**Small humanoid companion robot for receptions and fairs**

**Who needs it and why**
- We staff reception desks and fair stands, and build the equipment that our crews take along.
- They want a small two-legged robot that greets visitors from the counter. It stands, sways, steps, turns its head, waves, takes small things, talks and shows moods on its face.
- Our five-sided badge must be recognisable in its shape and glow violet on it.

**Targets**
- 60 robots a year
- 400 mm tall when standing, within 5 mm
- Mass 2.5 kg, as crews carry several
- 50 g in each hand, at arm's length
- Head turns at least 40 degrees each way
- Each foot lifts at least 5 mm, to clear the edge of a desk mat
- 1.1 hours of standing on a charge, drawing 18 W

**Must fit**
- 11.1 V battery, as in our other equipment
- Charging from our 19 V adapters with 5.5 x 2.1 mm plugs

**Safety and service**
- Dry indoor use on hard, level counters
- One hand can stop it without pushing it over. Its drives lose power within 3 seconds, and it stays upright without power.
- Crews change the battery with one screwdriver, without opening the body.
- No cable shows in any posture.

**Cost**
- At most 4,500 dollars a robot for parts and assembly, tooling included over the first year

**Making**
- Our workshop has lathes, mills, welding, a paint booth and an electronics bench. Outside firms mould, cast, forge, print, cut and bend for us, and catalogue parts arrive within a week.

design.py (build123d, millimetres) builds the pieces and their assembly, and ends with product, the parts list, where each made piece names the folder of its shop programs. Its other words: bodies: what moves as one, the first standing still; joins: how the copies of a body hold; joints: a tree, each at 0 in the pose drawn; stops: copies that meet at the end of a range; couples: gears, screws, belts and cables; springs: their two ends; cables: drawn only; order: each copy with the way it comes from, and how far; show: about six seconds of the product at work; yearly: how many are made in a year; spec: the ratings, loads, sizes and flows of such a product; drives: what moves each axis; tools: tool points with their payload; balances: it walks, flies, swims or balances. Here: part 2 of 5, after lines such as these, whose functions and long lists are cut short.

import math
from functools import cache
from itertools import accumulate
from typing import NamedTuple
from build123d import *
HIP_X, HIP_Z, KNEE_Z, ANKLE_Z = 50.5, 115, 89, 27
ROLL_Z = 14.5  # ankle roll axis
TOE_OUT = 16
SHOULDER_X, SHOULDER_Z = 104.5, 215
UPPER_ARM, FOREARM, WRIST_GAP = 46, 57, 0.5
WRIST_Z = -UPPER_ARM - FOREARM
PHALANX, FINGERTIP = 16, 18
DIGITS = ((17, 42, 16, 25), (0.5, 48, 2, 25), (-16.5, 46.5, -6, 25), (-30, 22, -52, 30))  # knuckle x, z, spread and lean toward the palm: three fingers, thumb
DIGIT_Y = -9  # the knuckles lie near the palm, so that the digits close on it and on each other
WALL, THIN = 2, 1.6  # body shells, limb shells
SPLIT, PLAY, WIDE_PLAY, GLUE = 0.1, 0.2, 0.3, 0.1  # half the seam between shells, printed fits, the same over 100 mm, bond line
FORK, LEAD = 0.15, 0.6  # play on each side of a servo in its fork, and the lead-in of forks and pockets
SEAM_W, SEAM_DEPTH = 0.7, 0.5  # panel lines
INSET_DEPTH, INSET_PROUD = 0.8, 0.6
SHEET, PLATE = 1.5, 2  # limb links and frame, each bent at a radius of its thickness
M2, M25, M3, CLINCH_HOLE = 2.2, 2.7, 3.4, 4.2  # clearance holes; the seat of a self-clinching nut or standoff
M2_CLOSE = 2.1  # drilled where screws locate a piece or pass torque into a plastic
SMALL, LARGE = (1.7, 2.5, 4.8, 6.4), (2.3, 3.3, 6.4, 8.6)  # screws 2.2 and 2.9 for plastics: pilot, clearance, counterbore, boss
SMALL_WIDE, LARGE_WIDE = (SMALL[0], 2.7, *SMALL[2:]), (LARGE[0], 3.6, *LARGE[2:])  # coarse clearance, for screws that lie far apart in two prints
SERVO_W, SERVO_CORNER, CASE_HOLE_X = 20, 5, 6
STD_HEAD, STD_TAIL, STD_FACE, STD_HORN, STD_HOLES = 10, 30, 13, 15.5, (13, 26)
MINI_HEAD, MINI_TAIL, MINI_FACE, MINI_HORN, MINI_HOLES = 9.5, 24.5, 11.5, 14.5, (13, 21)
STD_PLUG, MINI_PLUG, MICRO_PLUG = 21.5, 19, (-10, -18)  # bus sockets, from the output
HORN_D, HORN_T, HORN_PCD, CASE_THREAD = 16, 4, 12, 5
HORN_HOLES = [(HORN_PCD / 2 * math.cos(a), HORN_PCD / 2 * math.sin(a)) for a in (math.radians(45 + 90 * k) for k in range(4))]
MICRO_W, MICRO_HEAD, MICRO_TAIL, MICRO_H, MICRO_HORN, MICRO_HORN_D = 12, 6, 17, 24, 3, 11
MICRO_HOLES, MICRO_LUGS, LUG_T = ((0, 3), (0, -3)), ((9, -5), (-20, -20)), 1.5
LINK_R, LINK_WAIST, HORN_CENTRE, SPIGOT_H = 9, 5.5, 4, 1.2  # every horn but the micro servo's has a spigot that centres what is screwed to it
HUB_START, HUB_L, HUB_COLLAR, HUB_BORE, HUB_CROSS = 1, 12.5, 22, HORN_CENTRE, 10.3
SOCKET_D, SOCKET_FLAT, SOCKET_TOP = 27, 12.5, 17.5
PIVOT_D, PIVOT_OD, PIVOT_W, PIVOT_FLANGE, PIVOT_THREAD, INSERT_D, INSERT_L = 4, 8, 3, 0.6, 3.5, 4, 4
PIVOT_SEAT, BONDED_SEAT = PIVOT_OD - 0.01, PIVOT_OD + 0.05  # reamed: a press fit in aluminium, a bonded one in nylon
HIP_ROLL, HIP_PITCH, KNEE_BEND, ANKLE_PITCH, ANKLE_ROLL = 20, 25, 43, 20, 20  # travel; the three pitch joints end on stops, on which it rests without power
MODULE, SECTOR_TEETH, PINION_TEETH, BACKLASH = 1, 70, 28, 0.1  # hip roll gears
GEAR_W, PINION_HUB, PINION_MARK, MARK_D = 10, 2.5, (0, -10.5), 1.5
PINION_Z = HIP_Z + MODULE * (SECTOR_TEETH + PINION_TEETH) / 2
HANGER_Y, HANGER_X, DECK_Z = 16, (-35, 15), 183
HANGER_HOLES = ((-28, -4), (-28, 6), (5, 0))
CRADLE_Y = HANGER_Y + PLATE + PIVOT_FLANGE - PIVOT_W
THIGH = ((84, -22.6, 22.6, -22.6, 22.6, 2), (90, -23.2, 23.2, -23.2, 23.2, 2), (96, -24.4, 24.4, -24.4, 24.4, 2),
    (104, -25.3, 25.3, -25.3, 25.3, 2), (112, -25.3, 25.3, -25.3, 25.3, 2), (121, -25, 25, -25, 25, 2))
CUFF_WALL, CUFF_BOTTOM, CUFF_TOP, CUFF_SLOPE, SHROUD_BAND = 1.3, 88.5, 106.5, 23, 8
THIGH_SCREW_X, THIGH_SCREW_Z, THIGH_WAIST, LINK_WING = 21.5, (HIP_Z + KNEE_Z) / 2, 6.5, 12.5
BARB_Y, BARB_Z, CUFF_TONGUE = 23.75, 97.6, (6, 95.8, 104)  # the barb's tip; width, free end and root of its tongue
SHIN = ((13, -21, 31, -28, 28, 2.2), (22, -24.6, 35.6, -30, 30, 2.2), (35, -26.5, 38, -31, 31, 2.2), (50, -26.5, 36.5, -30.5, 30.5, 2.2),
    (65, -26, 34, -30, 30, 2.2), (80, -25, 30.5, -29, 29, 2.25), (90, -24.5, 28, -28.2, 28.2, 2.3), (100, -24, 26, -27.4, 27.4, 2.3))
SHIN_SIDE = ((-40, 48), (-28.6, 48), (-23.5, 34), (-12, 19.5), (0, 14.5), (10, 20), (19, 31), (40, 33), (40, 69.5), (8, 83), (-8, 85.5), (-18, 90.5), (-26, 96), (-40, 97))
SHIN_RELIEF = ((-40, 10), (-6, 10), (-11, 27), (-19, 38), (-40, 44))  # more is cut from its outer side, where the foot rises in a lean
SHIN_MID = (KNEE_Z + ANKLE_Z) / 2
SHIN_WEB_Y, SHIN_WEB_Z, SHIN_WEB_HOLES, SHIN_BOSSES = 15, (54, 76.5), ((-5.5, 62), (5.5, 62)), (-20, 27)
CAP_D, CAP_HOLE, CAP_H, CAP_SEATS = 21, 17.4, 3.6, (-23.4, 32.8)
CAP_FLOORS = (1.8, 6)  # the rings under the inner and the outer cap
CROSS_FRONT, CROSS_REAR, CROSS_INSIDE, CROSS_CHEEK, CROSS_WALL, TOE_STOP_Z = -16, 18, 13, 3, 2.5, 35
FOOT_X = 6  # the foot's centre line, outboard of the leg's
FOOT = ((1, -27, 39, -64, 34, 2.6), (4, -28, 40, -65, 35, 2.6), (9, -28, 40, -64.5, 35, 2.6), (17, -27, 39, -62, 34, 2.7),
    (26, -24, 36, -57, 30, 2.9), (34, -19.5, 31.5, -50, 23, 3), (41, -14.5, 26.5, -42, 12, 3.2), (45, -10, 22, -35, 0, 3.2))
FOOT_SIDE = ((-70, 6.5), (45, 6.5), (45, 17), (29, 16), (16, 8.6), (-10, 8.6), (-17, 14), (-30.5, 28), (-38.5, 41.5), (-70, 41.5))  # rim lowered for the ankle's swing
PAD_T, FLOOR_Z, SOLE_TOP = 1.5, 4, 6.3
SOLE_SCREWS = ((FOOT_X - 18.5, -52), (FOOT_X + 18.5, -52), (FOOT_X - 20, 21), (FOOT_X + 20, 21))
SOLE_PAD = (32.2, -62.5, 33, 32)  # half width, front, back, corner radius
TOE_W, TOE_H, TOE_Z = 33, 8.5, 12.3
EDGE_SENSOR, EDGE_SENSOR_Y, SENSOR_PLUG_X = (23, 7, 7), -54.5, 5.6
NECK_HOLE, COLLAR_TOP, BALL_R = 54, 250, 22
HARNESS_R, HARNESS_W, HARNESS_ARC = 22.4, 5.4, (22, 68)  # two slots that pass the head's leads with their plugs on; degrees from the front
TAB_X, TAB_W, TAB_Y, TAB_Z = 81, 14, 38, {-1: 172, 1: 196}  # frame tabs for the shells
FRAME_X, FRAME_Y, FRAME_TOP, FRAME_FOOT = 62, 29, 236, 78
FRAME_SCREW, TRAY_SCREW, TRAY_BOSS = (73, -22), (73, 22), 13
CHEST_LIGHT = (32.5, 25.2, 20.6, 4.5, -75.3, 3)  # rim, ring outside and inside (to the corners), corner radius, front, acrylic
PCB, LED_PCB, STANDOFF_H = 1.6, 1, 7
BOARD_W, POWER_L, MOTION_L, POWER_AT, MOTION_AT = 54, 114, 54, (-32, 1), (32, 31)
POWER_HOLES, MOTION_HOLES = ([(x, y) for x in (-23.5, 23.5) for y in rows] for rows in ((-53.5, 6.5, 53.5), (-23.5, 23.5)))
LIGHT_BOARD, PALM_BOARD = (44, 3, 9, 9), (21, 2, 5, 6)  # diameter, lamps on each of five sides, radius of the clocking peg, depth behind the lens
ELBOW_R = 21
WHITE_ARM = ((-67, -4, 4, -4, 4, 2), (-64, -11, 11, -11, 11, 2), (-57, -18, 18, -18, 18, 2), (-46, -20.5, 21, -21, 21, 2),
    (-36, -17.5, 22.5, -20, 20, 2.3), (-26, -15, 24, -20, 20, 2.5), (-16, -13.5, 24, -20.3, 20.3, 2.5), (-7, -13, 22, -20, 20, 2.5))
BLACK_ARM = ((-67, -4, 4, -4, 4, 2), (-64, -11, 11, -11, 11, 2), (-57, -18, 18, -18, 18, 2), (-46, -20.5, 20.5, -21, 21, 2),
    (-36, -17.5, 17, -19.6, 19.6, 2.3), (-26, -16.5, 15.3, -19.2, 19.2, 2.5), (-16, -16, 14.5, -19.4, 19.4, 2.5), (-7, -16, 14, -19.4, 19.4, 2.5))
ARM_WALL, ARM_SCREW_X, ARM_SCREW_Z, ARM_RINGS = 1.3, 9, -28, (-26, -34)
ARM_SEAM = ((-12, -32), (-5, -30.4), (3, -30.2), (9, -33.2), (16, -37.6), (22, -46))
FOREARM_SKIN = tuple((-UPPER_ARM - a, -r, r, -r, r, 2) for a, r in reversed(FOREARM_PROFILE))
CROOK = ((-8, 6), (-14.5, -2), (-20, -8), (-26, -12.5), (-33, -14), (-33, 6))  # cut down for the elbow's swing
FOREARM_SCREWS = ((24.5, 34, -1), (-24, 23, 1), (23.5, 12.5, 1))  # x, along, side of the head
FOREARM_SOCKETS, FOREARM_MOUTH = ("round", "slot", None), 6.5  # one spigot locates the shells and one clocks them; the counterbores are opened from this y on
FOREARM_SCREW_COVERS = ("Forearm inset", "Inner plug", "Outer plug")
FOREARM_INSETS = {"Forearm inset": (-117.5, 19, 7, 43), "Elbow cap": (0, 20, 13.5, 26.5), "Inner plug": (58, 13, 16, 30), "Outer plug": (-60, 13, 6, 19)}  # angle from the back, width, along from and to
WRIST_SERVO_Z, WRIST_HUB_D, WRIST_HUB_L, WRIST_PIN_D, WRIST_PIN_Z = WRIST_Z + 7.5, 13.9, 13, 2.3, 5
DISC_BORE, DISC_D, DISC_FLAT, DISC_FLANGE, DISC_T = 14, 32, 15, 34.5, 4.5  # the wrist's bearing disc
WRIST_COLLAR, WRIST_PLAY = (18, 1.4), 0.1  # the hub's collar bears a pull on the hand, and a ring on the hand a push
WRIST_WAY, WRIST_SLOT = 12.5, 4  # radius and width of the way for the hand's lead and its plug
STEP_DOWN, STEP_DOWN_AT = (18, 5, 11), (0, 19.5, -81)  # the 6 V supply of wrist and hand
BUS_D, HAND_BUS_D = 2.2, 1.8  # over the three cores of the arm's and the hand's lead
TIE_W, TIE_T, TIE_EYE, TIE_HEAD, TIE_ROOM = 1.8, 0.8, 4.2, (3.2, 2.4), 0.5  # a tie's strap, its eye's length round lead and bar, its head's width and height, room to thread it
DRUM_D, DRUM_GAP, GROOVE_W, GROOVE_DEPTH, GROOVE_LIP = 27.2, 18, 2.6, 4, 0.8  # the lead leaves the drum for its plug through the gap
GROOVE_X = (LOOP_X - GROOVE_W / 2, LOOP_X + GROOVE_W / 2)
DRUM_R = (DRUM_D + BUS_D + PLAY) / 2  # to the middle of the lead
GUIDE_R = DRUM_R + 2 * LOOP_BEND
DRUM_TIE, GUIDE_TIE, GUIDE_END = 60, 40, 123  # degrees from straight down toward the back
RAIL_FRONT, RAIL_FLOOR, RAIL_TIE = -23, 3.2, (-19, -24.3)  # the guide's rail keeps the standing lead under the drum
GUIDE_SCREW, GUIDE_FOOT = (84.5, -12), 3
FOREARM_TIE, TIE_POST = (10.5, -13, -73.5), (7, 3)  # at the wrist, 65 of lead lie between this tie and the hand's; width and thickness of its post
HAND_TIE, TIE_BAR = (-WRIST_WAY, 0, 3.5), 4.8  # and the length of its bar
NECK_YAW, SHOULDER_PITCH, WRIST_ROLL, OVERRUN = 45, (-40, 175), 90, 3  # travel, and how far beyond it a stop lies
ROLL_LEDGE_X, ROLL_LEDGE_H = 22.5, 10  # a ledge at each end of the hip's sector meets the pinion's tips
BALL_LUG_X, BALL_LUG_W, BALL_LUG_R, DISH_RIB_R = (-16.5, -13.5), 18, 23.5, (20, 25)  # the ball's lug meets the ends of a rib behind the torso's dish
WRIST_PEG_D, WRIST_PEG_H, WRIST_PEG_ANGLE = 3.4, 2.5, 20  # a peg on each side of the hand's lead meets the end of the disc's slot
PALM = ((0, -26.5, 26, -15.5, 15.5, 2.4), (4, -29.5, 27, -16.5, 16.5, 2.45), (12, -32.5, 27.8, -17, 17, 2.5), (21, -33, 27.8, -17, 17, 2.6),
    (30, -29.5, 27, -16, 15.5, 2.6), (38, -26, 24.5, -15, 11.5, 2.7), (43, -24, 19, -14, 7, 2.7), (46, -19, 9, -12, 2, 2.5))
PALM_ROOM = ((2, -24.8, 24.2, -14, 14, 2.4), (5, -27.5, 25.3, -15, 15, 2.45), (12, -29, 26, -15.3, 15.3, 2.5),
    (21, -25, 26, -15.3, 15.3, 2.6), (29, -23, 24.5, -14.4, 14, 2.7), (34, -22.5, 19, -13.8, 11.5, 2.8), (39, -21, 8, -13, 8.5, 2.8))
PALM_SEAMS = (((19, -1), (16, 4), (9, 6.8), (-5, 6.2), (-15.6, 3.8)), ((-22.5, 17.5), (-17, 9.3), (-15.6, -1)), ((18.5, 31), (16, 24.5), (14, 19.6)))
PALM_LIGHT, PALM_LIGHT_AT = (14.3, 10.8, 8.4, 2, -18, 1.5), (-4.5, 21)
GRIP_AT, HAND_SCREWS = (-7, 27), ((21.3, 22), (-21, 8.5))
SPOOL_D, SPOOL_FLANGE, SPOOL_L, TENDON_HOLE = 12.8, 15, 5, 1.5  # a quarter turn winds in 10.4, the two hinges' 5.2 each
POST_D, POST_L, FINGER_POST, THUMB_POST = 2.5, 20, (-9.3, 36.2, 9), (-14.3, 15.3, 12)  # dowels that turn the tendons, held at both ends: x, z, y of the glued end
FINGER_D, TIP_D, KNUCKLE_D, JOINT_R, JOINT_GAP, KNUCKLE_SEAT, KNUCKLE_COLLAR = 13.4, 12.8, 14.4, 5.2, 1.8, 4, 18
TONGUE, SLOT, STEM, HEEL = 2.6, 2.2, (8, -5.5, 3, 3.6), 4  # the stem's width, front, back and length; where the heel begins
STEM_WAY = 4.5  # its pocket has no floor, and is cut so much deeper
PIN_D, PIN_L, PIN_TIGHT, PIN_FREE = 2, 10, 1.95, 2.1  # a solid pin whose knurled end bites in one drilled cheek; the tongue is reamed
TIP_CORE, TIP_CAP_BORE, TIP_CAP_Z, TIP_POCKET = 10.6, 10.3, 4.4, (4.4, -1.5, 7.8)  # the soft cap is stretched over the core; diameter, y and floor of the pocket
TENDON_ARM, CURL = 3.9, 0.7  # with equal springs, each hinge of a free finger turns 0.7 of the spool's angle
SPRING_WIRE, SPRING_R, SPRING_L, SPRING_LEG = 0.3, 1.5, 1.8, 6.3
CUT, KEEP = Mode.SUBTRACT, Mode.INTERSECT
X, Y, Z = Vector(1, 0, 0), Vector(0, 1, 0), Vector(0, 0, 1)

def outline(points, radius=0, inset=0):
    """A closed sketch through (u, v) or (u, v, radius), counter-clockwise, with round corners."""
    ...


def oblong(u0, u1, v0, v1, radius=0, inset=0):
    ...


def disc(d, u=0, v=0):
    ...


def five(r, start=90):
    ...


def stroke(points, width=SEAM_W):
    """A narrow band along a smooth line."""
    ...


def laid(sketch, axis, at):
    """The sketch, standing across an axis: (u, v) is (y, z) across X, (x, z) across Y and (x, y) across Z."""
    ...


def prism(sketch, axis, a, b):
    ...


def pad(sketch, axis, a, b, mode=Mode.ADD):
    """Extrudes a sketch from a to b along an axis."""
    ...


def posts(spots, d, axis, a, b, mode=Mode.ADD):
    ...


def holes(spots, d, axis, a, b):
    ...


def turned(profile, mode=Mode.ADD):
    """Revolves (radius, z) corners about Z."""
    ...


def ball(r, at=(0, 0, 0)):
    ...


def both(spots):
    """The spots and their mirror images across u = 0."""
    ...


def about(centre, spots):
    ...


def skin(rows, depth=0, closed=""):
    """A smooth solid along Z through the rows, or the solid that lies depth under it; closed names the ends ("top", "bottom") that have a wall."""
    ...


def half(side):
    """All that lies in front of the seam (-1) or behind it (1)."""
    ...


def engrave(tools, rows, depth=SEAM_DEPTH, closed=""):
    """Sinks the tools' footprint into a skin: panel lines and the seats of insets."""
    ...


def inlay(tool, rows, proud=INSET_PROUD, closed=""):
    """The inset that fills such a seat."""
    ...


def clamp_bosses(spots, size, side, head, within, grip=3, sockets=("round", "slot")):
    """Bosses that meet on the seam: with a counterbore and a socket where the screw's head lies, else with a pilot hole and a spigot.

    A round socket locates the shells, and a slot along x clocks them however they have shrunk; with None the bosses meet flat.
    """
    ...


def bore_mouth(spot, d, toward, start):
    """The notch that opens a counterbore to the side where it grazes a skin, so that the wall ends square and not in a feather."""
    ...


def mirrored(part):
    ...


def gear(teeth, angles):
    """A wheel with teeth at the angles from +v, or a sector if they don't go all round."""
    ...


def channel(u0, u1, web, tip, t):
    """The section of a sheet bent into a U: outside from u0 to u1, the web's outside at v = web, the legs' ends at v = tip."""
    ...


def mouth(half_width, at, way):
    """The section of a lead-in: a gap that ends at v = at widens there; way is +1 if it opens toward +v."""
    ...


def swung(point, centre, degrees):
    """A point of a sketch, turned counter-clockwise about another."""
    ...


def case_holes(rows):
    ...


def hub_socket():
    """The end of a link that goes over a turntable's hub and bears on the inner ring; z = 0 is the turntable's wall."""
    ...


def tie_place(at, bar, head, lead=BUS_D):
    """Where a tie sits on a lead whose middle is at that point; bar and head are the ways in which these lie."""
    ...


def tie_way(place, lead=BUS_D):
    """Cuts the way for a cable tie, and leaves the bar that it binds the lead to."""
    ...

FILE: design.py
def make_hip_cradle():
    with BuildPart() as cradle:
        gap, inside, top, ear = STD_FACE + FORK, SERVO_W / 2 + PLAY, HIP_Z + STD_TAIL + PLAY, CRADLE_Y - 0.5
        x, root, front = gap + WALL, MODULE * (SECTOR_TEETH / 2 - 1.25), -HANGER_Y - PLATE + STD_HORN - STD_FACE + PINION_HUB
        pad(oblong(-x, x, HIP_Z + 16, top + 1.6, 1), Y, -inside - WALL, inside + WALL)
        pad(oblong(-inside - WALL, inside + WALL, HIP_Z + 10, top, 2), X, -x, x)
        pad(outline(((-5.5, HIP_Z - 5.5, 5), (5.5, HIP_Z - 5.5, 5), (5.5, HIP_Z + 18.5, 1), (-5.5, HIP_Z + 18.5, 1))), Y, -ear, ear)
        posts([(0, HIP_Z)], 6.4, Y, -CRADLE_Y, CRADLE_Y)
        pad(oblong(-12.5, 12.5, top - 3, top + 1.6), Y, front, front + GEAR_W)
        add(prism(oblong(-20, 20, HIP_Z + 20, top + 2), Y, front, front + GEAR_W + 0.5) - prism(disc(2 * root - 0.2, 0, HIP_Z), Y, -20, 0), mode=CUT)  # clear of the pinion's tips
        pad(Pos(0, HIP_Z) * gear(SECTOR_TEETH, [k * 360 / SECTOR_TEETH for k in range(-5, 6)]), Y, front, front + GEAR_W)
        ledge = swung((0, PINION_Z), (0, HIP_Z), HIP_ROLL + OVERRUN)[1] - MODULE * (PINION_TEETH / 2 + 1)  # stops that keep the sector in mesh
        end = ((x, ledge - ROLL_LEDGE_H), (ROLL_LEDGE_X, ledge - WALL), (ROLL_LEDGE_X, ledge))
        pad(outline((*end, *((-u, z) for u, z in reversed(end)))), Y, -inside - WALL, front + GEAR_W)
        near, far = (swung((r, HIP_Z), (0, HIP_Z), HIP_PITCH) for r in (LINK_R + 0.5, LINK_WING + 0.5))
        for s in (1, -1):  # stops for the thigh links' wings
            lug = outline([(s * y, z) for y, z in (near, far, (far[0], HIP_Z + 9), (far[0] - 1.5, HIP_Z + 12), (near[0], HIP_Z + 12))][::s])
            for way in (1, -1):
                pad(lug, X, way * gap, way * (STD_HORN + SHEET))
        pad(oblong(-gap, gap, -inside, inside), Z, HIP_Z - 6, top, CUT)
        pad(mouth(gap, HIP_Z + 10, -1), Y, -near[0], near[0], CUT)
        pad(mouth(inside, HIP_Z - 5.5, -1), X, -6, 6, CUT)
        holes([(u, HIP_Z - v) for u, v in case_holes(STD_HOLES[:1])], M2, X, -x, x)
        holes([(0, HIP_Z)], INSERT_D, Y, -CRADLE_Y, CRADLE_Y)
        pad(Pos(0, HIP_Z + STD_PLUG) * oblong(-6, 6, -2.5, 2.5, 1), Y, -CRADLE_Y, CRADLE_Y, CUT)  # to the bus sockets
        pad(oblong(-0.4, 0.4, front + GEAR_W + 1, front + GEAR_W + 6), Z, top + 1.1, top + 1.6, CUT)  # timing mark of the middle tooth
    return cradle.part


def make_hip_pinion():
    with BuildPart() as pinion:
        length = PINION_HUB + GEAR_W
        posts([(0, 0)], HORN_D, Z, 0, PINION_HUB)
        pad(gear(PINION_TEETH, [(k + 0.5) * 360 / PINION_TEETH for k in range(PINION_TEETH)]), Z, PINION_HUB, length)
        holes([(0, 0)], HORN_CENTRE, Z, 0, length)
        holes(HORN_HOLES, M2_CLOSE, Z, 0, length)
        holes([PINION_MARK], MARK_D, Z, 0, length)  # timing mark of the gap that takes the sector's middle tooth
    return pinion.part


def thigh_trim(bottom, rise):
    """Cuts a ring of the thigh to the slope of the hip, and free behind the knee."""
    slope = math.tan(math.radians(CUFF_SLOPE)) * 30
    pad(outline(((-30, bottom), (30, bottom), (30, CUFF_TOP + rise + slope), (-30, CUFF_TOP + rise - slope))), Y, -30, 30, KEEP)
    pad(outline(((4, 80), (30, 80), (30, 92), (13, 91), (4, 84))), X, -30, 30, CUT)


def cuff_barb(s, grow=0):
    """Ramped both ways, so that the cuff goes on and comes off by hand."""
    tip, foot = BARB_Y + grow, BARB_Y - 1.2
    return prism(outline([(s * y, z) for y, z in ((foot, CUFF_TONGUE[1] - grow), (tip, BARB_Z - grow), (tip, BARB_Z + 0.3 + grow), (foot, BARB_Z + 1.5 + 2 * grow))][::s]), X, -2 - grow, 2 + grow)


@cache
def make_left_thigh_shroud():
    """The black ring at the hip and the black band at the knee, in one sleeve."""
    with BuildPart() as shroud:
        add(skin(THIGH, CUFF_WALL + GLUE))
        add(skin(THIGH, CUFF_WALL + GLUE + 1.2), mode=CUT)
        for s in (1, -1):  # two feet on each link, narrow enough to pass between the horn's screws
            for way in (1, -1):
                pad(Pos(0, THIGH_SCREW_Z + way * 2.8) * oblong(-2, 2, -1.2, 1.2), X, s * (STD_HORN + SHEET), s * 20)
            pad(Pos(0, THIGH_SCREW_Z) * oblong(-4.2, 4.2, -4.2, 4.2, 1), X, s * 19.2, s * 22.9)
            holes([(0, THIGH_SCREW_Z)], 5.6, X, s * THIGH_SCREW_X, s * 26)
        holes([(0, THIGH_SCREW_Z)], M25, X, -26, 26)
        w, end, root = CUFF_TONGUE[0] / 2, *CUFF_TONGUE[1:]  # a tongue with a barb for the cuff, in front and behind
        pad(outline(((-w - 0.8, end - 0.8), (w + 0.8, end - 0.8), (w + 0.8, root), (w, root), (w, end), (-w, end), (-w, root), (-w - 0.8, root))), Y, -26, 26, CUT)
        add([cuff_barb(s) for s in (1, -1)])
        thigh_trim(85, SHROUD_BAND)
        a, b = (swung((y, SHIN_WEB_Z[1]), (0, KNEE_Z), KNEE_BEND) for y in (SHIN_WEB_Y - 1, SHIN_WEB_Y + 3))  # the knee's stop meets the shin bracket's web
        add(prism(outline((a, b, (b[0], end - 0.8), (a[0], end - 0.8))), X, -6, 6) & skin(THIGH, CUFF_WALL + GLUE + 0.2))
        pad(oblong(-30, 30, -30, 30), Z, HIP_Z + 5, HIP_Z + 15, CUT)
    return shroud.part


@cache
def make_left_thigh_cuff():
    with BuildPart() as cuff:
        add(skin(THIGH))
        add(skin(THIGH, CUFF_WALL), mode=CUT)
        thigh_trim(CUFF_BOTTOM, 0)
        add([cuff_barb(s, GLUE) for s in (1, -1)], mode=CUT)
    return cuff.part


def make_shin_bracket():
    """Its web ends above the ankle servo's rear socket."""
    with BuildPart() as bracket:
        x, back, low, high, (a, b) = STD_FACE + FORK + SHEET, SHIN_WEB_Y + SHEET, ANKLE_Z + 9.5, KNEE_Z - 9.5, SHIN_WEB_Z
        pad(channel(-x, x, back, -9.5, SHEET), Z, low, high)
        pad(outline(((-9.5, low, 3), (9.5, low, 3), (9.5, a, 1.5), (back + 1, a), (back + 1, b), (9.5, b, 0.8), (9.5, high, 2), (-9.5, high, 3))), X, -x, x, KEEP)
        holes([(u, z) for u, v in case_holes(STD_HOLES[:1]) for z in (KNEE_Z + v, ANKLE_Z - v)], M2, X, -x, x)
        holes(SHIN_WEB_HOLES, CLINCH_HOLE, Y, SHIN_WEB_Y, back)
    return bracket.part


@cache
def shin_shell():
    with BuildPart() as shell:
        add(skin(SHIN))
        add(skin(SHIN, THIN), mode=CUT)
        for seat, floor, s in zip(CAP_SEATS, CAP_FLOORS, (-1, 1)):
            add(prism(disc(CAP_D + 3.6, 0, ANKLE_Z), X, seat - s * floor, seat + s * 6) & skin(SHIN, 0.3))
            holes([(0, ANKLE_Z)], CAP_D + PLAY, X, seat, seat + s * 8)
            holes([(0, ANKLE_Z)], CAP_HOLE, X, seat - s * (floor + 2), seat)
        for x in (-40, 20):  # a small plate at each side of the knee
            engrave([prism(oblong(-9, 9, 74.5, 95, 2), X, x, x + 22) - prism(oblong(-9 + SEAM_W, 9 - SEAM_W, 74.5 + SEAM_W, 96, 1.3), X, -50, 50)], SHIN)
        pad(outline([(*p, 0 if abs(p[0]) == 40 else 2 if p[1] == 48 else 10) for p in SHIN_SIDE]), X, -40, 50, KEEP)
    return shell.part


@cache
def make_left_shin_front():
    with BuildPart() as shell:
        add(shin_shell() & half(-1))
        pad(outline([(*p, 0 if p[0] == -40 or p[1] == 10 else 10) for p in SHIN_RELIEF]), X, FOOT_X + 14, 50, CUT)
        knee_cap = stroke(((-24, 79), (-17, 76), (-13, 66), (-7, 59), (4.5, 57), (16, 59), (22, 66), (25.5, 76), (30, 79)))
        engrave([prism(line, Y, -40, -1) for line in (knee_cap, stroke(((-9.5, 61), (-8, 54), (-6, 47))), stroke(((18.5, 61), (17.5, 54), (16.5, 47))))], SHIN)
        clamp_bosses([(x, SHIN_MID) for x in SHIN_BOSSES], SMALL_WIDE, -1, False, skin(SHIN, 1))
    return shell.part


@cache
def make_left_shin_back():
    with BuildPart() as shell:
        add(shin_shell() & half(1))
        clamp_bosses([(x, SHIN_MID) for x in SHIN_BOSSES], SMALL_WIDE, 1, True, skin(SHIN, 1))
        (x, z), face = SHIN_WEB_HOLES[1], SHIN_WEB_Y + SHEET
        add(prism(oblong(-x - 4.5, x + 4.5, z - 4.5, z + 4.5, 4), Y, face, 40) & skin(SHIN, 1))
        holes(SHIN_WEB_HOLES, M25, Y, face, 40)
        holes(SHIN_WEB_HOLES, 5.8, Y, face + 3, 40)
    return shell.part


@cache
def make_left_ankle_shroud():
    with BuildPart() as shroud:
        add(skin(SHIN, THIN + GLUE) & prism(oblong(FOOT_X - 18, FOOT_X + 17, 39, 54, 4), Y, -40, -10))
        add(skin(SHIN, THIN + GLUE + 1.3), mode=CUT)
    return shroud.part


def make_ankle_cap():
    with BuildPart() as cap:
        r, spigot = CAP_D / 2, (CAP_HOLE - PLAY) / 2
        turned(((0, 1), (spigot - 1.2, 1), (spigot - 1.2, -1.2), (spigot, -1.2), (spigot, 0), (r, 0), (r, CAP_H - 1.2, 1.6), (r / 2, CAP_H, 12), (0, CAP_H)))
    return cap.part


def make_ankle_cross():
    with BuildPart() as cross:
        gap, rear, top = STD_HORN + FORK, CROSS_REAR - 0.5, ANKLE_Z + 9
        x = STD_HORN + CROSS_CHEEK
        pad(outline(((CROSS_FRONT, 6.5), (rear, 6.5), (rear, 22.5, 2), (9, 24, 2), (9, top, 8.5), (-9, top, 8.5), (-9, 24, 2), (CROSS_FRONT, 23, 1))), X, -x, x)
        pad(outline(((-5.5, 6.5), (5.5, 6.5), (x, 13), (x, 40), (-x, 40), (-x, 13))), Y, CROSS_FRONT, rear, KEEP)
        pad(oblong(-gap, gap, -CROSS_INSIDE, CROSS_INSIDE, 1), Z, 5, 40, CUT)
        pad(oblong(-HORN_CENTRE / 2 - 0.05, HORN_CENTRE / 2 + 0.05, ANKLE_Z - HORN_CENTRE / 2 - 0.05, top + 5, HORN_CENTRE / 2), X, -gap - SPIGOT_H, gap + SPIGOT_H, CUT)  # the spigots slide down to the ends of these grooves
        pad(mouth(gap, top, 1), Y, -9, 9, CUT)
        low, high = (swung((-SERVO_W / 2, z), (0, ANKLE_Z), ANKLE_PITCH) for z in (TOE_STOP_Z, TOE_STOP_Z + 4))  # the toe-up stop meets the pitch servo's case
        pad(outline(((CROSS_FRONT, 22), (-CROSS_INSIDE, 22), (-CROSS_INSIDE, low[1] - 3), low, high, (CROSS_FRONT, high[1], 1))), X, -7, 7)
        posts([(0, ROLL_Z)], 6.4, Y, rear, CROSS_REAR)
        holes([(0, ROLL_Z)], INSERT_D, Y, 0, CROSS_REAR)
        holes([(0, ROLL_Z)], HORN_CENTRE, Y, CROSS_FRONT, 0)
        holes(about((0, ANKLE_Z), HORN_HOLES), M2_CLOSE, X, -x, x)
        holes(about((0, ROLL_Z), HORN_HOLES), M2_CLOSE, Y, CROSS_FRONT, 0)
        holes(about((0, ROLL_Z), HORN_HOLES), 4.6, Y, CROSS_FRONT + CROSS_WALL, CROSS_REAR)  # counterbores, and the driver's way
    return cross.part


ROLL_SERVO_Y = CROSS_FRONT - STD_HORN
ROLL_SERVO_HOLES = [(-v, ROLL_Z + u) for u, v in case_holes(STD_HOLES) if u < 0 or -v == STD_HOLES[0]]  # the dome leaves no room for the fourth
HEEL_Y = CROSS_REAR + PIVOT_W - PIVOT_FLANGE


@cache
def make_left_sole():
    with BuildPart() as sole:
        add(skin(FOOT) & prism(oblong(-50, 50, -80, 50), Z, PAD_T, SOLE_TOP))
        add(skin(FOOT, 2.4) & prism(oblong(-50, 50, -80, 50), Z, FLOOR_Z, 8), mode=CUT)
        engrave([prism(oblong(-9 - SEAM_W, -9, 0, 15), X, -40, 50)], FOOT)
        face, bed = ROLL_SERVO_Y - STD_FACE, ROLL_Z - SERVO_W / 2
        pad(oblong(-8, STD_TAIL, face, ROLL_SERVO_Y + STD_FACE), Z, PAD_T, bed)  # the servo's bed and wall
        pad(outline(((9, FLOOR_Z), (STD_TAIL, FLOOR_Z), (STD_TAIL, ROLL_Z - 1, 2), (19, ROLL_Z + 9, 3), (9, ROLL_Z + 9, 2))), Y, face - CROSS_WALL, face)
        holes(ROLL_SERVO_HOLES, M2, Y, face - CROSS_WALL, face)
        pad(outline(((-11, FLOOR_Z), (11, FLOOR_Z), (6, ROLL_Z + 7, 6), (-6, ROLL_Z + 7, 6))), Y, CROSS_REAR + 0.1, HEEL_Y)  # heel post
        for x in (-7.5, 7.5):
            pad(outline(((HEEL_Y, FLOOR_Z), (HEEL_Y + 8, FLOOR_Z), (HEEL_Y, 13))), X, x - 1, x + 1)
        holes([(0, ROLL_Z)], BONDED_SEAT, Y, CROSS_REAR, HEEL_Y)
        posts(SOLE_SCREWS, 7.4, Z, FLOOR_Z, SOLE_TOP)
        holes(SOLE_SCREWS, SMALL[1], Z, PAD_T, SOLE_TOP)
        holes(SOLE_SCREWS, SMALL[2], Z, PAD_T, SOLE_TOP - 2)
        pad(oblong(FOOT_X - 3, FOOT_X + 3, EDGE_SENSOR_Y - 2, EDGE_SENSOR_Y + 2), Z, PAD_T, FLOOR_Z, CUT)
    return sole.part


def toe_window(grow=0):
    w, h = TOE_W / 2, TOE_H / 2
    return prism(Pos(FOOT_X, TOE_Z) * outline(((-w, 0), (3.5 - w, -h), (w - 3.5, -h), (w, 0), (w - 3.5, h), (3.5 - w, h)), 1.5, -grow), Y, -70, -45)


@cache
def make_left_foot_shell():
    with BuildPart() as shell:
        add(skin(FOOT))
        add(skin(FOOT, THIN + 0.2, "top"), mode=CUT)
        pad(outline([(*p, 0 if p[0] in (-70, 45) else 3) for p in FOOT_SIDE]), X, -40, 50, KEEP)
        tips = [stroke(((FOOT_X + s * (TOE_W / 2 - 0.5), TOE_Z + 0.5),
            (FOOT_X + s * (TOE_W / 2 + 2.5), TOE_Z - 2.8), (FOOT_X + s * (TOE_W / 2 + 5.5), SOLE_TOP - 0.4))) for s in (1, -1)]
        engrave([prism(line, Y, -70, -40) for line in tips] + [prism(oblong(-9 - SEAM_W, -9, 5, 15), X, -40, 50)], FOOT)
        engrave([toe_window(GLUE)], FOOT, INSET_DEPTH)
        for x, y in SOLE_SCREWS:
            add(prism(oblong(x - 3, x + 3, y - 3, y + 3, 2.9), Z, SOLE_TOP, 14) & skin(FOOT, 1))
            reach = (x, x + math.copysign(12, x))
            add(prism(oblong(min(reach), max(reach), y - 1.5, y + 1.5), Z, SOLE_TOP + 0.4, 13) & skin(FOOT, 1))
        holes(SOLE_SCREWS, SMALL[0], Z, SOLE_TOP, 12.5)
    return shell.part

def make_toe_inset():
    with BuildPart() as inset:
        inlay(toe_window(), FOOT)
    return inset.part


def make_sole_pad():
    with BuildPart() as rubber:
        pad(oblong(-SOLE_PAD[0], *SOLE_PAD), Z, 0, PAD_T)
        holes([(0, EDGE_SENSOR_Y)], 7, Z, 0, PAD_T)
        holes(about((-FOOT_X, 0), SOLE_SCREWS), 5, Z, 0, PAD_T)
    return rubber.part


# ================================================================ Arms
TURNTABLE = Plane((FRAME_X - SHOULDER_X, 0, 0), x_dir=Z, z_dir=X).location  # in the arm's frame, the servo's tail to the back
BALL_FLAT = MINI_HORN - 0.3
DRUM_TIES = [Rot(s * DRUM_TIE, 0, 0) * tie_place((GROOVE_X[0] + BUS_D / 2, 0, -DRUM_R), -X, -Z) for s in (1, -1)]  # one serves the left arm and one the right
GUIDE_TIES = [Rot(turn, 0, 0) * tie_place((GROOVE_X[1] - BUS_D / 2, *at), X, Z) for turn, at in ((0, RAIL_TIE), (GUIDE_TIE, (0, -GUIDE_R)))]
WRIST_TIES = tie_place(FOREARM_TIE, Y, -Z, HAND_BUS_D), tie_place(HAND_TIE, Y, -X, HAND_BUS_D)  # in the forearm and in the hand


def ball_lug(pitch=0):
    """The strip, across the shoulder's axis, in which the ball's lug stands at that pitch."""
    return Rot(0, 0, -pitch) * oblong(-BALL_LUG_W / 2, BALL_LUG_W / 2, 0, 2 * BALL_R)


def make_shoulder_ball():
    with BuildPart() as housing:
        inner, outer = GROOVE_X
        add(ball(BALL_R) & prism(oblong(-30, 30, -30, 30), Y, -BALL_FLAT, BALL_FLAT))
        pad(oblong(-BALL_FLAT, BALL_FLAT, -12.5, 12.5, 2), X, outer, -10)  # neck and all that follows
        add(TURNTABLE * hub_socket())
        flange = (disc(DRUM_D + 2 * GROOVE_DEPTH) - disc(HUB_COLLAR)).face()  # the drum of the service loop
        pad(flange, X, inner - WALL, inner)
        pad((disc(DRUM_D) - disc(HUB_COLLAR)).face(), X, inner, outer)
        pad((flange - oblong(-DRUM_GAP / 2, DRUM_GAP / 2, -DRUM_D, 0)).face(), X, outer, outer + GROOVE_LIP)
        pad((ball_lug() & disc(2 * BALL_LUG_R)).face(), X, *BALL_LUG_X)  # the pitch stop, which bridges the upper plug's lead
        for s, tie in zip((1, -1), DRUM_TIES):
            add(TURNTABLE * prism(disc(SMALL[2] - PLAY, 0, HUB_START + HUB_CROSS), Y, s * SOCKET_FLAT, s * 20), mode=CUT)  # for the cross screws
            tie_way(tie)
        add(ball(BALL_R - WALL) & prism(oblong(-13, 30, -30, 30), Y, -MINI_FACE, MINI_FACE), mode=CUT)
        pad(oblong(-MINI_TAIL - PLAY, MINI_HEAD + PLAY, -SERVO_W / 2 - PLAY, SERVO_W / 2 + PLAY, 1), Y, -BALL_FLAT, MINI_FACE, CUT)
        holes([(0, 0)], HORN_D + 1, Y, 0, BALL_FLAT)
        holes([(v, u) for u, v in case_holes(MINI_HOLES[1:])], M2, Y, 0, BALL_FLAT)
        pad(outline(((0, 0), (-9, -30), (30, -30), (30, 12))), Y, -1.6, 1.6, CUT)  # the harness follows the arm in this slot
        pad(oblong(-MINI_PLUG - 3, -10, -5.3, 5.3, 0.5), Z, -19, 19, CUT)  # for the bus plugs
    return housing.part


@cache
def make_left_loop_guide():
    """The trough in which the shoulder's service loop rolls. It stands on the pelvis plate, where the rear corner of the frame's foot locates it."""
    with BuildPart() as guide:
        (inner, outer), floor, seat = GROOVE_X, GUIDE_R + (BUS_D + PLAY) / 2, DECK_TOP - SHOULDER_Z
        side, lip, rear = outer + WALL, inner - GROOVE_LIP, FRAME_Y + THIN
        posts([(0, 0)], 2 * (floor + THIN), X, lip, side)
        pad(outline(((0, 0), (0, seat), (50, seat), swung((0, -50), (0, 0), GUIDE_END))), X, lip, side, KEEP)
        pad(oblong(0, rear, seat, 0), X, inner, side)
        holes([(0, 0)], 2 * (floor - GROOVE_DEPTH), X, lip, side)
        holes([(0, 0)], 2 * floor, X, inner, outer)
        pad(oblong(0, TRAY_SCREW[1] + LARGE[2] / 2, seat, floor), X, lip, inner, CUT)  # the tray's screw comes out past it
        pad(oblong(RAIL_FRONT, rear, seat, seat + RAIL_FLOOR), X, inner, outer)  # the rail covers the foot's cut edge
        pad(oblong(RAIL_FRONT, rear, seat, RAIL_TIE[1] + BUS_D / 2), X, outer, side)
        pad(oblong(outer, TAB_X + TAB_W / 2 - SHOULDER_X, RAIL_FRONT, rear, WALL), Z, seat, seat + GUIDE_FOOT)
        pad(oblong(lip, FRAME_FOOT - SHOULDER_X + WIDE_PLAY, RAIL_FRONT, FRAME_Y + WIDE_PLAY), Z, seat, seat + PLATE + WIDE_PLAY, CUT)
        holes(about((-SHOULDER_X, 0), [GUIDE_SCREW]), M25, Z, seat, seat + GUIDE_FOOT)
        for tie in GUIDE_TIES:
            tie_way(tie)
    return guide.part


def make_shoulder_cap():
    """The pole of the shoulder ball, on the link's end; z runs along the roll axis."""
    with BuildPart() as cap:
        face = MINI_HORN + SHEET
        add(ball(BALL_R) & prism(disc(40), Z, MINI_HORN + 0.1, 30))
        holes([(0, 0)], 2 * LINK_R + 2 * PLAY, Z, 0, face)
        pad(outline(((-8.5, 0), (-LINK_WAIST - 0.5, -11), (-LINK_WAIST - 0.5, -20), (LINK_WAIST + 0.5, -20), (LINK_WAIST + 0.5, -11), (8.5, 0))), Z, 0, face, CUT)
        holes(HORN_HOLES, 4.6, Z, face, face + 2)
    return cap.part


def upper_arm_cover(rows, side, head, rings=(), seams=()):
    with BuildPart() as cover:
        add(skin(rows) & half(side))
        engrave([prism(oblong(-30, 30, -30, 30), Z, z - 0.7, z + 0.7) for z in rings] + [prism(stroke(line, 0.5), Y, side, side * 30) for line in seams], rows)
        add(skin(rows, ARM_WALL, "bottom"), mode=CUT)
        add((skin(rows, 0.8, "bottom") & prism(oblong(LINK_R + 0.6, 30, -70, 9 - UPPER_ARM), Y, side * SPLIT, side * 30)) - ball(ELBOW_R - 3.5, (0, 0, -UPPER_ARM)))  # the elbow's point takes knocks
        clamp_bosses(both([(ARM_SCREW_X, ARM_SCREW_Z)]), SMALL, side, head, skin(rows, 0.8))
        face = MINI_HORN + SHEET
        add(prism(oblong(-ARM_SCREW_X + 2.6, ARM_SCREW_X - 2.6, ARM_SCREW_Z - 3, ARM_SCREW_Z + 3), Y, side * face, side * 30) & skin(rows, 0.8))
        posts([(0, ARM_SCREW_Z)], 4 - PLAY, Y, side * MINI_HORN, side * face)
        add(ball(BALL_R + 0.6), mode=CUT)
        pad(outline(((-30, -19.5), (30, -6.5), (30, 0), (-30, 0))), Y, -30, 30, CUT)
        swing = Pos(0, -UPPER_ARM) * outline(((11.5, -30), (11.5, 0), (-2, 11.5), (-30, 16.5), (-30, -30)))
        pad(swing, Y, -13.5, 13.5, CUT)  # the elbow servo swings here
        pad(Pos(0, -UPPER_ARM) * outline(((11.5, -30), (11.5, -11), (-11, -11), (-11, 9), (-30, 12), (-30, -30))), Y, -30, 30, CUT)
    return cover.part


def make_white_arm_front():
    return upper_arm_cover(WHITE_ARM, -1, False, seams=[ARM_SEAM])


def make_white_arm_back():
    return upper_arm_cover(WHITE_ARM, 1, True)


def make_black_arm_front():
    return mirrored(upper_arm_cover(BLACK_ARM, -1, True, ARM_RINGS))


def make_black_arm_back():
    return mirrored(upper_arm_cover(BLACK_ARM, 1, False, ARM_RINGS))


def forearm_patch(name, grow=0):
    """The footprint of an inset, standing out from the forearm's axis toward +y."""
    _, width, first, last = FOREARM_INSETS[name]
    w, h = width / 2 + grow, (last - first) / 2 + grow
    shape = Face(Wire([Edge.make_ellipse(w, h)])) if name == "Elbow cap" else oblong(-w, w, -h, h, 0.6 * min(w, h))
    return prism(Pos(0, -UPPER_ARM - (first + last) / 2) * shape, Y, 15, 35)


def inset_seats(names):
    """Sinks the insets' seats, and opens the counterbores that lie under them."""
    seats = {name: Rot(0, 0, FOREARM_INSETS[name][0]) * forearm_patch(name, GLUE) for name in names}
    engrave(seats.values(), FOREARM_SKIN, INSET_DEPTH)
    for (x, along, head), cover in zip(FOREARM_SCREWS, FOREARM_SCREW_COVERS):
        if cover in seats:
            add(bore_mouth((x, -UPPER_ARM - along), SMALL[2], 0 if x > 0 else 180, head * FOREARM_MOUTH) & seats[cover], mode=CUT)


def forearm_shell(side):
    with BuildPart() as shell:
        add(skin(FOREARM_SKIN) & half(side))
        add(skin(FOREARM_SKIN, THIN + 0.2, "bottom"), mode=CUT)
        add(prism(disc(DISC_FLANGE + 4), Z, WRIST_Z + 0.5, WRIST_Z + DISC_T - 1 - GLUE) & half(side))  # seat of the wrist's bearing disc
        holes([(0, 0)], DISC_FLANGE + 2 * PLAY, Z, WRIST_Z - 1, WRIST_Z + 1 + GLUE)
        pad(disc_groove(GLUE / 2), Z, WRIST_Z - 1, WRIST_Z + DISC_T, CUT)
        for (x, along, head), socket in zip(FOREARM_SCREWS, FOREARM_SOCKETS):
            clamp_bosses([(x, -UPPER_ARM - along)], SMALL_WIDE, side, head == side, skin(FOREARM_SKIN, 1.1), sockets=[socket])
        add(ball(ELBOW_R + 1, (0, 0, -UPPER_ARM)), mode=CUT)
        pad(Pos(0, -UPPER_ARM) * outline([(*p, 0 if p[1] == 6 or p[0] == -33 else 12) for p in CROOK]), Y, -35, 35, CUT)
    return shell.part


def disc_groove(grow=0):
    """The floor of the groove by which the forearm's shells hold the wrist's bearing disc; its flat is the key."""
    return (disc(DISC_D + 2 * grow) & oblong(-30, 30, -30, DISC_FLAT + grow)).face()


@cache
def make_left_forearm_front():
    with BuildPart() as shell:
        add(forearm_shell(-1))
        z = -UPPER_ARM - MINI_HOLES[1]
        add(prism(oblong(-9, 9, z - 2, z + 1), Y, -35, -MINI_FACE - GLUE) & skin(FOREARM_SKIN, 1.1))  # steadies the elbow servo
        inset_seats(["Forearm inset"])
    return shell.part


@cache
def make_left_forearm_back():
    with BuildPart() as shell:
        add(forearm_shell(1))
        spots = [(u, v - UPPER_ARM) for u, v in case_holes(MINI_HOLES[1:])]
        add(prism(oblong(-9.3, 9.3, spots[0][1] - 3.3, spots[0][1] + 3.3, 3.2), Y, MINI_FACE, 35) & skin(FOREARM_SKIN, 1.1))  # seats of both servos
        add(ball(ELBOW_R + 0.8, (0, 0, -UPPER_ARM)), mode=CUT)
        holes(spots, M2, Y, MINI_FACE, 35)
        holes(spots, SMALL[2], Y, MINI_FACE + 4, 35)
        lugs = [(y, WRIST_SERVO_Z - z) for y, z in MICRO_LUGS]
        for spot in lugs:
            add(prism(disc(5.4, *spot), Y, LUG_T / 2, 35) & skin(FOREARM_SKIN, 1.1))
        holes(lugs, SMALL[0], Y, 0, 7)
        (x, y, z), (w, d, h) = STEP_DOWN_AT, STEP_DOWN
        add(prism(Pos(x, z) * oblong(2 - w / 2, w / 2 - 2, -h / 2, h / 2, 1), Y, y + d / 2, 35) & skin(FOREARM_SKIN, 1.1))
        (x, y, z), (w, h) = FOREARM_TIE, TIE_POST
        add(prism(Pos(x, z) * oblong(-w / 2, w / 2, -h / 2, h / 2, 0.5), Y, y + HAND_BUS_D / 2, 35) & skin(FOREARM_SKIN, 1.1))  # holds the wrist's service loop
        tie_way(WRIST_TIES[0], HAND_BUS_D)
        lines = (((-31, -15), (-19, -20.5), (-9, -18)), ((9, -17.5), (19, -16.5), (31, -15)), ((-3, -14), (-4, -6), (-4, 6)), ((-22, -28.4), (-16.5, -27.4), (-14, -19.5)))
        engrave([prism(Pos(0, -UPPER_ARM) * stroke(line), Y, 1, 35) for line in lines], FOREARM_SKIN)
        inset_seats(["Elbow cap", "Inner plug", "Outer plug"])
    return shell.part


@cache
def forearm_inset(name):
    with BuildPart() as inset:
        inlay(forearm_patch(name), FOREARM_SKIN)
    return inset.part


def make_forearm_inset():
    return forearm_inset("Forearm inset")


def make_inner_plug():
    return forearm_inset("Inner plug")


def make_outer_plug():
    return forearm_inset("Outer plug")


def make_elbow_cap():
    return forearm_inset("Elbow cap")


WRIST_HUB_PROFILE = ((0, 0), (WRIST_COLLAR[0] / 2, 0), (WRIST_COLLAR[0] / 2, WRIST_COLLAR[1]), (WRIST_HUB_D / 2, WRIST_COLLAR[1]),
    (WRIST_HUB_D / 2, WRIST_HUB_L - 0.5), (WRIST_HUB_D / 2 - 0.5, WRIST_HUB_L), (0, WRIST_HUB_L))
WRIST_HUB_Z = WRIST_Z - WRIST_GAP - WRIST_SERVO_Z + MICRO_HORN  # in the hand's frame
SPOOL_PROFILE = ((0, 0), (SPOOL_FLANGE / 2, 0), (SPOOL_FLANGE / 2, 1), (SPOOL_D / 2, 1),
    (SPOOL_D / 2, SPOOL_L - 1), (SPOOL_FLANGE / 2, SPOOL_L - 1), (SPOOL_FLANGE / 2, SPOOL_L), (0, SPOOL_L))


def make_wrist_disc():
    """The wrist's plain bearing, with the arc through which the hand's leads swing; its ends stop the hand's pegs."""
    with BuildPart() as bearing:
        swing = WRIST_ROLL + OVERRUN + WRIST_PEG_ANGLE
        pad(disc_groove(), Z, -DISC_T / 2, DISC_T / 2)
        for s in (1, -1):
            posts([(0, 0)], DISC_FLANGE, Z, s * (DISC_T / 2 - 1), s * DISC_T / 2)
        with BuildSketch():
            Circle(DISC_BORE / 2)
            SlotArc(Edge.make_circle(WRIST_WAY, start_angle=270 - swing, end_angle=270 + swing), WRIST_SLOT)
        extrude(amount=DISC_T, both=True, mode=CUT)
        holes([(0, 0)], WRIST_COLLAR[0] + 2 * PLAY, Z, DISC_T / 2 - WRIST_COLLAR[1] - WRIST_PLAY, DISC_T / 2)
    return bearing.part


def make_wrist_hub():
    with BuildPart() as hub:
        turned(WRIST_HUB_PROFILE)
        holes(MICRO_HOLES, M2_CLOSE, Z, 0, WRIST_HUB_L)
        holes([(0, WRIST_PIN_Z - WRIST_HUB_Z)], WRIST_PIN_D, X, -10, 10)  # the hand's middle screw goes through here
    return hub.part


def make_spool():
    with BuildPart() as spool:
        turned(SPOOL_PROFILE)
        holes(MICRO_HOLES, M2, Z, 0, SPOOL_L)
        holes([(0, SPOOL_L / 2)], TENDON_HOLE, X, -10, 10)  # the tendons are knotted through this hole
    return spool.part


# ================================================================ Hands
def digit_place(x, z, spread, lean):
    return Pos(x, DIGIT_Y, z) * Rot(0, spread, 0) * Rot(lean, 0, 0)


def stem(grow=0, further=0):
    """A knuckle's root, which keys it in the palm."""
    width, front, back, length = STEM
    return prism(oblong(-width / 2 - grow, width / 2 + grow, front - grow, back + grow, 1), Z, -KNUCKLE_SEAT - length - further, -KNUCKLE_SEAT + 1)


def hand_shell(side):
    with BuildPart() as shell:
        places, foot = [digit_place(*digit) for digit in DIGITS], -KNUCKLE_SEAT - STEM[3]
        add(skin(PALM) & half(side))
        r, top = KNUCKLE_COLLAR / 2, 1.4 - KNUCKLE_SEAT
        collar = Solid.revolve(Plane.XZ * outline(((0, -12), (r - 2.5, -12), (r, -7, 8), (r, top, 0.8), (0, top))), 360, Axis.Z)
        if side < 0:  # the palm carries the knuckles' collars; those of middle and index finger reach over the seam
            add([place * collar & half(side) for place in places])
            add([place * collar - skin(PALM, -PLAY, "top") for place in places[1:3]])
        add(skin(PALM_ROOM), mode=CUT)
        add(prism(oblong(-9, 9, 1, WRIST_HUB_Z + WRIST_HUB_L), Y, 0, side * 9.2))  # seat of the wrist hub and its thrust ring
        add(prism(disc(WRIST_COLLAR[0] + 1), Z, WRIST_PLAY - WRIST_GAP, 1) & half(side))
        posts([swung((-WRIST_WAY, 0), (0, 0), -side * WRIST_PEG_ANGLE)], WRIST_PEG_D, Z, -WRIST_PEG_H, 1)  # the wrist's stop
        chamfer(shell.faces().sort_by(Axis.Z)[0].edges(), WIDE_PLAY)
        for place in places:
            if side < 0:
                add(place * prism(oblong(-5.8, 5.8, STEM[1] - 1.5, STEM[2] + 1.5, 3), Z, foot, -KNUCKLE_SEAT))
                add(place * prism(disc(KNUCKLE_D + 1.6), Z, -KNUCKLE_SEAT - 1, -KNUCKLE_SEAT) & half(side))  # the least floor under its seat
                add(place * stem(GLUE, STEM_WAY), mode=CUT)  # it runs on into the hand as the tendon's way
                add(place * Rot(90 * CURL, 0, 0) * prism(disc(FINGER_D + 1.4), Z, 0, 20), mode=CUT)
            add(place * prism(disc(KNUCKLE_D + 0.8), Z, -KNUCKLE_SEAT, 20), mode=CUT)
        clamp_bosses(HAND_SCREWS, SMALL_WIDE, side, side > 0, skin(PALM, 1))
        add(prism(disc(SMALL[3], 0, WRIST_PIN_Z), Y, side * 8, side * 20) & skin(PALM, 1))
        holes([(0, 0)], WRIST_HUB_D + GLUE, Z, -1, WRIST_HUB_Z + WRIST_HUB_L + 0.1)
        holes([(-WRIST_WAY, 0)], WRIST_SLOT, Z, -1, 4)  # on the seam, so that the lead is laid in with its plugs
    return shell.part


def light_seat(sizes, at, depth):
    """Cuts a shell for the rim of a pentagon light."""
    rim, _, _, corner, front, _ = sizes
    pad(Pos(at) * outline(five(rim), corner, -PLAY), Y, front - 1, front + depth, CUT)
    pad(Pos(at) * outline(five(rim), corner, 1.2 - PLAY), Y, front, front + depth + 4.5, CUT)


PALM_SEAT, CHEST_SEAT = 3.6, 5.5


def post_arm():
    """The outline of the web that ties the thumb's post to the nearest screw boss."""
    a, b = Vector(HAND_SCREWS[1]), Vector(THUMB_POST[:2])
    return Pos(a) * Rot(0, 0, math.degrees(math.atan2((b - a).Y, (b - a).X))) * oblong(1.5, (b - a).length + 2.7, -2.7, 2.7, 2.6)


@cache
def make_left_palm():
    with BuildPart() as palm:
        add(hand_shell(-1))
        rim, _, _, corner, front, _ = PALM_LIGHT
        add(prism(Pos(PALM_LIGHT_AT) * outline(five(rim), corner, -1.3), Y, front, front + PALM_SEAT + 1.3) & skin(PALM, 0.4))
        add(prism(disc(5.4, *FINGER_POST[:2]), Y, -20, FINGER_POST[2] - POST_L + 2.5) & skin(PALM, 1))  # seats of both posts
        pad(post_arm(), Y, THUMB_POST[2] - POST_L - 0.7, THUMB_POST[2] - POST_L + 2.5)
        for *post, end in (FINGER_POST, THUMB_POST):
            holes([post], POST_D + PLAY, Y, end - POST_L - 0.7, 0)
        light_seat(PALM_LIGHT, PALM_LIGHT_AT, PALM_SEAT)
        holes([(0, WRIST_PIN_Z)], SMALL[0], Y, -14, 0)
        engrave([prism(stroke(line, 0.5), Y, -20, -12) for line in PALM_SEAMS], PALM, 0.4)
    return palm.part


@cache
def make_left_hand_back():
    with BuildPart() as back:
        add(hand_shell(1))
        lugs = [(GRIP_AT[0] - z, GRIP_AT[1] + y) for y, z in MICRO_LUGS]  # the grip servo's posts
        for spot in lugs:
            add(prism(disc(5.4, *spot), Y, LUG_T / 2, 20) & skin(PALM, 1))
        holes(lugs, SMALL[0], Y, 0, 7)
        add(prism(post_arm(), Y, 4.5, 20) & skin(PALM, 1))
        holes(HAND_SCREWS, SMALL[2], Y, 3, 20)
        add(prism(disc(5.4, *FINGER_POST[:2]), Y, 4.5, 20) & skin(PALM, 1))
        for *post, end in (FINGER_POST, THUMB_POST):
            holes([post], POST_D + GLUE, Y, 0, end)
        holes([(0, WRIST_PIN_Z)], SMALL[1], Y, 0, 20)
        holes([(0, WRIST_PIN_Z)], SMALL[2], Y, 9.5, 20)
        x, _, z = HAND_TIE
        pad(oblong(HAND_BUS_D / 2, TIE_EYE - HAND_BUS_D / 2, z - TIE_BAR / 2, z + TIE_BAR / 2, 0.7), X, x - BUS_D / 2, -8)  # holds the wrist's service loop
        tie_way(WRIST_TIES[1], HAND_BUS_D)
    return back.part


def joint_room(way):
    """All that a segment gives up at a hinge at the origin, where it lies above (1) or below (-1) it."""
    rise = 12 * math.tan(math.radians(45 * CURL)) + 0.25
    return prism(outline(((-12, -way * 12), (12, -way * 12), (12, way * JOINT_GAP), (-12 * (JOINT_GAP - 0.25) / (rise - 0.25), way * JOINT_GAP), (-12, way * rise))), X, -12, 12)


def add_tongue(z):
    """The middle of a hinge's ball, slotted for spring and tendon."""
    add(Pos(0, 0, z) * joint_room(-1), mode=CUT)
    add(ball(JOINT_R + 0.3, (0, 0, z)) - prism(oblong(-9, 9, z - 9, z + 9), X, -TONGUE, TONGUE), mode=CUT)
    add(ball(JOINT_R, (0, 0, z)) & prism(oblong(-9, 9, z - 9, z + 9), X, -TONGUE, TONGUE))
    pad(oblong(-9, 9, z - JOINT_GAP, z + 9), X, -SLOT / 2, SLOT / 2, CUT)
    holes([(0, z)], PIN_FREE, X, -9, 9)


def add_cheeks(d):
    """The two sides of a hinge's ball, which hold its pin, and the heel that seats on the segment below when the digit is straight."""
    add(joint_room(1), mode=CUT)
    add(ball(JOINT_R))
    add(prism(disc(d), Z, -JOINT_GAP, JOINT_GAP + 1.2) & prism(oblong(-9, 9, HEEL, 9), Z, -9, 9))
    add(ball(JOINT_R + 0.3) & prism(oblong(-9, 9, -9, 9), X, -TONGUE - 0.25, TONGUE + 0.25), mode=CUT)
    holes([(0, 0)], PIN_TIGHT, X, -9, 9)


def add_channel(a, b):
    """The tendon runs on its palm side, and the springs' legs bear on its back."""
    pad(oblong(-SLOT / 2, SLOT / 2, -TENDON_ARM - 0.5, SPRING_R + SPRING_WIRE / 2), Z, a, b, CUT)


def make_knuckle():
    with BuildPart() as knuckle:
        turned(((0, -KNUCKLE_SEAT), (KNUCKLE_D / 2, -KNUCKLE_SEAT), (KNUCKLE_D / 2, -2.6), (JOINT_R + 0.8, -1), (0, -1)))
        add(stem())
        add_tongue(0)
        add_channel(-12, 0)
        foot = -KNUCKLE_SEAT - STEM[3]
        pad(outline(((-2.4, foot), (2.4, foot), (0, foot + 3))), Y, -TENDON_ARM - 0.5, 0, CUT)  # a flared mouth for the tendon
    return knuckle.part


def make_phalanx():
    with BuildPart() as phalanx:
        r = FINGER_D / 2
        turned(((0, JOINT_GAP), (r, JOINT_GAP, 1), (r, PHALANX - JOINT_GAP, 0.5), (0, PHALANX - JOINT_GAP)))
        add_cheeks(FINGER_D)
        add_tongue(PHALANX)
        add_channel(0, PHALANX)
    return phalanx.part


def make_fingertip():
    """A core for the soft cap; the tendon ends in its pocket, in a ferrule that is crimped on with the hand closed up and the digit straight."""
    with BuildPart() as tip:
        r, core, (d, y, floor) = TIP_D / 2, TIP_CORE / 2, TIP_POCKET
        dome = FINGERTIP - r + core
        turned(((0, JOINT_GAP), (r, JOINT_GAP, 1.1), (r, TIP_CAP_Z), (core, TIP_CAP_Z), (core, dome, core - 0.2), (0, dome)))
        add_cheeks(TIP_D)
        add_channel(0, floor - 1)
        holes([(0, y)], TENDON_HOLE, Z, floor - 1, floor)
        holes([(0, y)], d, Z, floor, FINGERTIP)
    return tip.part


# ================================================================ Pentagon lights of chest and palms; the front is y = 0
def light_rim(sizes, board, seat):
    """Behind the whole opal ring lies one chamber, painted white, in which the light of the lamps mixes."""
    rim, outer, inner, corner, _, sheet = sizes
    with BuildPart() as body:
        face, floor = outline(five(rim), corner), sheet + board[3]
        loft([laid(outline(five(rim), corner, 0.035 * rim), Y, 0), laid(face, Y, 0.035 * rim)])
        pad(face, Y, 0.035 * rim, seat)
        pad(outline(five(rim), corner, 1.2), Y, seat, floor)
        pad(outline(five(outer), corner / 2, -GLUE), Y, 0, sheet, CUT)
        pad(outline(five(outer), corner / 2, 0.4), Y, sheet, floor, CUT)  # the chamber and all that follows
        pad(outline(five(inner), corner / 4, 0.4), Y, sheet, sheet + 1.2)  # a table for the centre, on a post and five spokes
        posts([(0, 0)], 5.4, Y, sheet, floor)
        for k in range(5):
            pad(Rot(0, 0, 72 * k) * oblong(-0.9, 0.9, 0, outer), Y, floor - 1.6, floor)
        board_seat(board, Y, floor, 6)
    return body.part


def board_seat(board, axis, face, depth):
    """The pilot hole and clocking peg for a light board."""
    holes([(0, 0)], SMALL[0], axis, face, face - depth)
    posts([(0, board[2])], 1.6, axis, face, face + 1.5)


def light_ring(sizes):
    _, outer, inner, corner, _, sheet = sizes
    with BuildPart() as lens:
        pad(outline(five(outer), corner / 2), Z, 0, sheet)
        pad(outline(five(inner), corner / 4, -GLUE), Z, 0, sheet, CUT)
    return lens.part


def light_centre(sizes):
    with BuildPart() as centre:
        pad(outline(five(sizes[2]), sizes[3] / 4), Z, 0, sizes[5])
    return centre.part


def light_board(sizes):
    with BuildPart() as board:
        posts([(0, 0)], sizes[0], Z, 0, LED_PCB)
        holes([(0, 0)], 2.4, Z, 0, LED_PCB)
        holes([(0, sizes[2])], 1.8, Z, 0, LED_PCB)
    return board.part


def make_chest_rim():
    return light_rim(CHEST_LIGHT, LIGHT_BOARD, CHEST_SEAT)


def make_chest_light():
    return light_ring(CHEST_LIGHT)


def make_chest_centre():
    return light_centre(CHEST_LIGHT)


def make_light_board():
    return light_board(LIGHT_BOARD)


def make_palm_rim():
    return light_rim(PALM_LIGHT, PALM_BOARD, PALM_SEAT)


def make_palm_light():
    return light_ring(PALM_LIGHT)


def make_palm_centre():
    return light_centre(PALM_LIGHT)


def make_palm_board():
    return light_board(PALM_BOARD)


# ================================================================ Torso
HIP = Pos(HIP_X, 0, 0) * Rot(0, 0, TOE_OUT)
DECK_TOP = DECK_Z + PLATE
HANGER_SCREWS = both([tuple((HIP * Pos(x, y)).position)[:2] for x, y in HANGER_HOLES])
STANDOFFS = about(POWER_AT, POWER_HOLES) + about(MOTION_AT, MOTION_HOLES)
TABLE_WALLS = [Plane((0, 0, FRAME_TOP), x_dir=-X), *(Plane((s * FRAME_X, 0, SHOULDER_Z), x_dir=Z * s, z_dir=X * s) for s in (1, -1))]


def harness_ways(grow=0):
    with BuildSketch() as ways:
        for a, b in (HARNESS_ARC, (-HARNESS_ARC[1], -HARNESS_ARC[0])):
            SlotArc(Edge.make_circle(HARNESS_R, start_angle=270 + a, end_angle=270 + b), HARNESS_W + 2 * grow)
    return ways.sketch
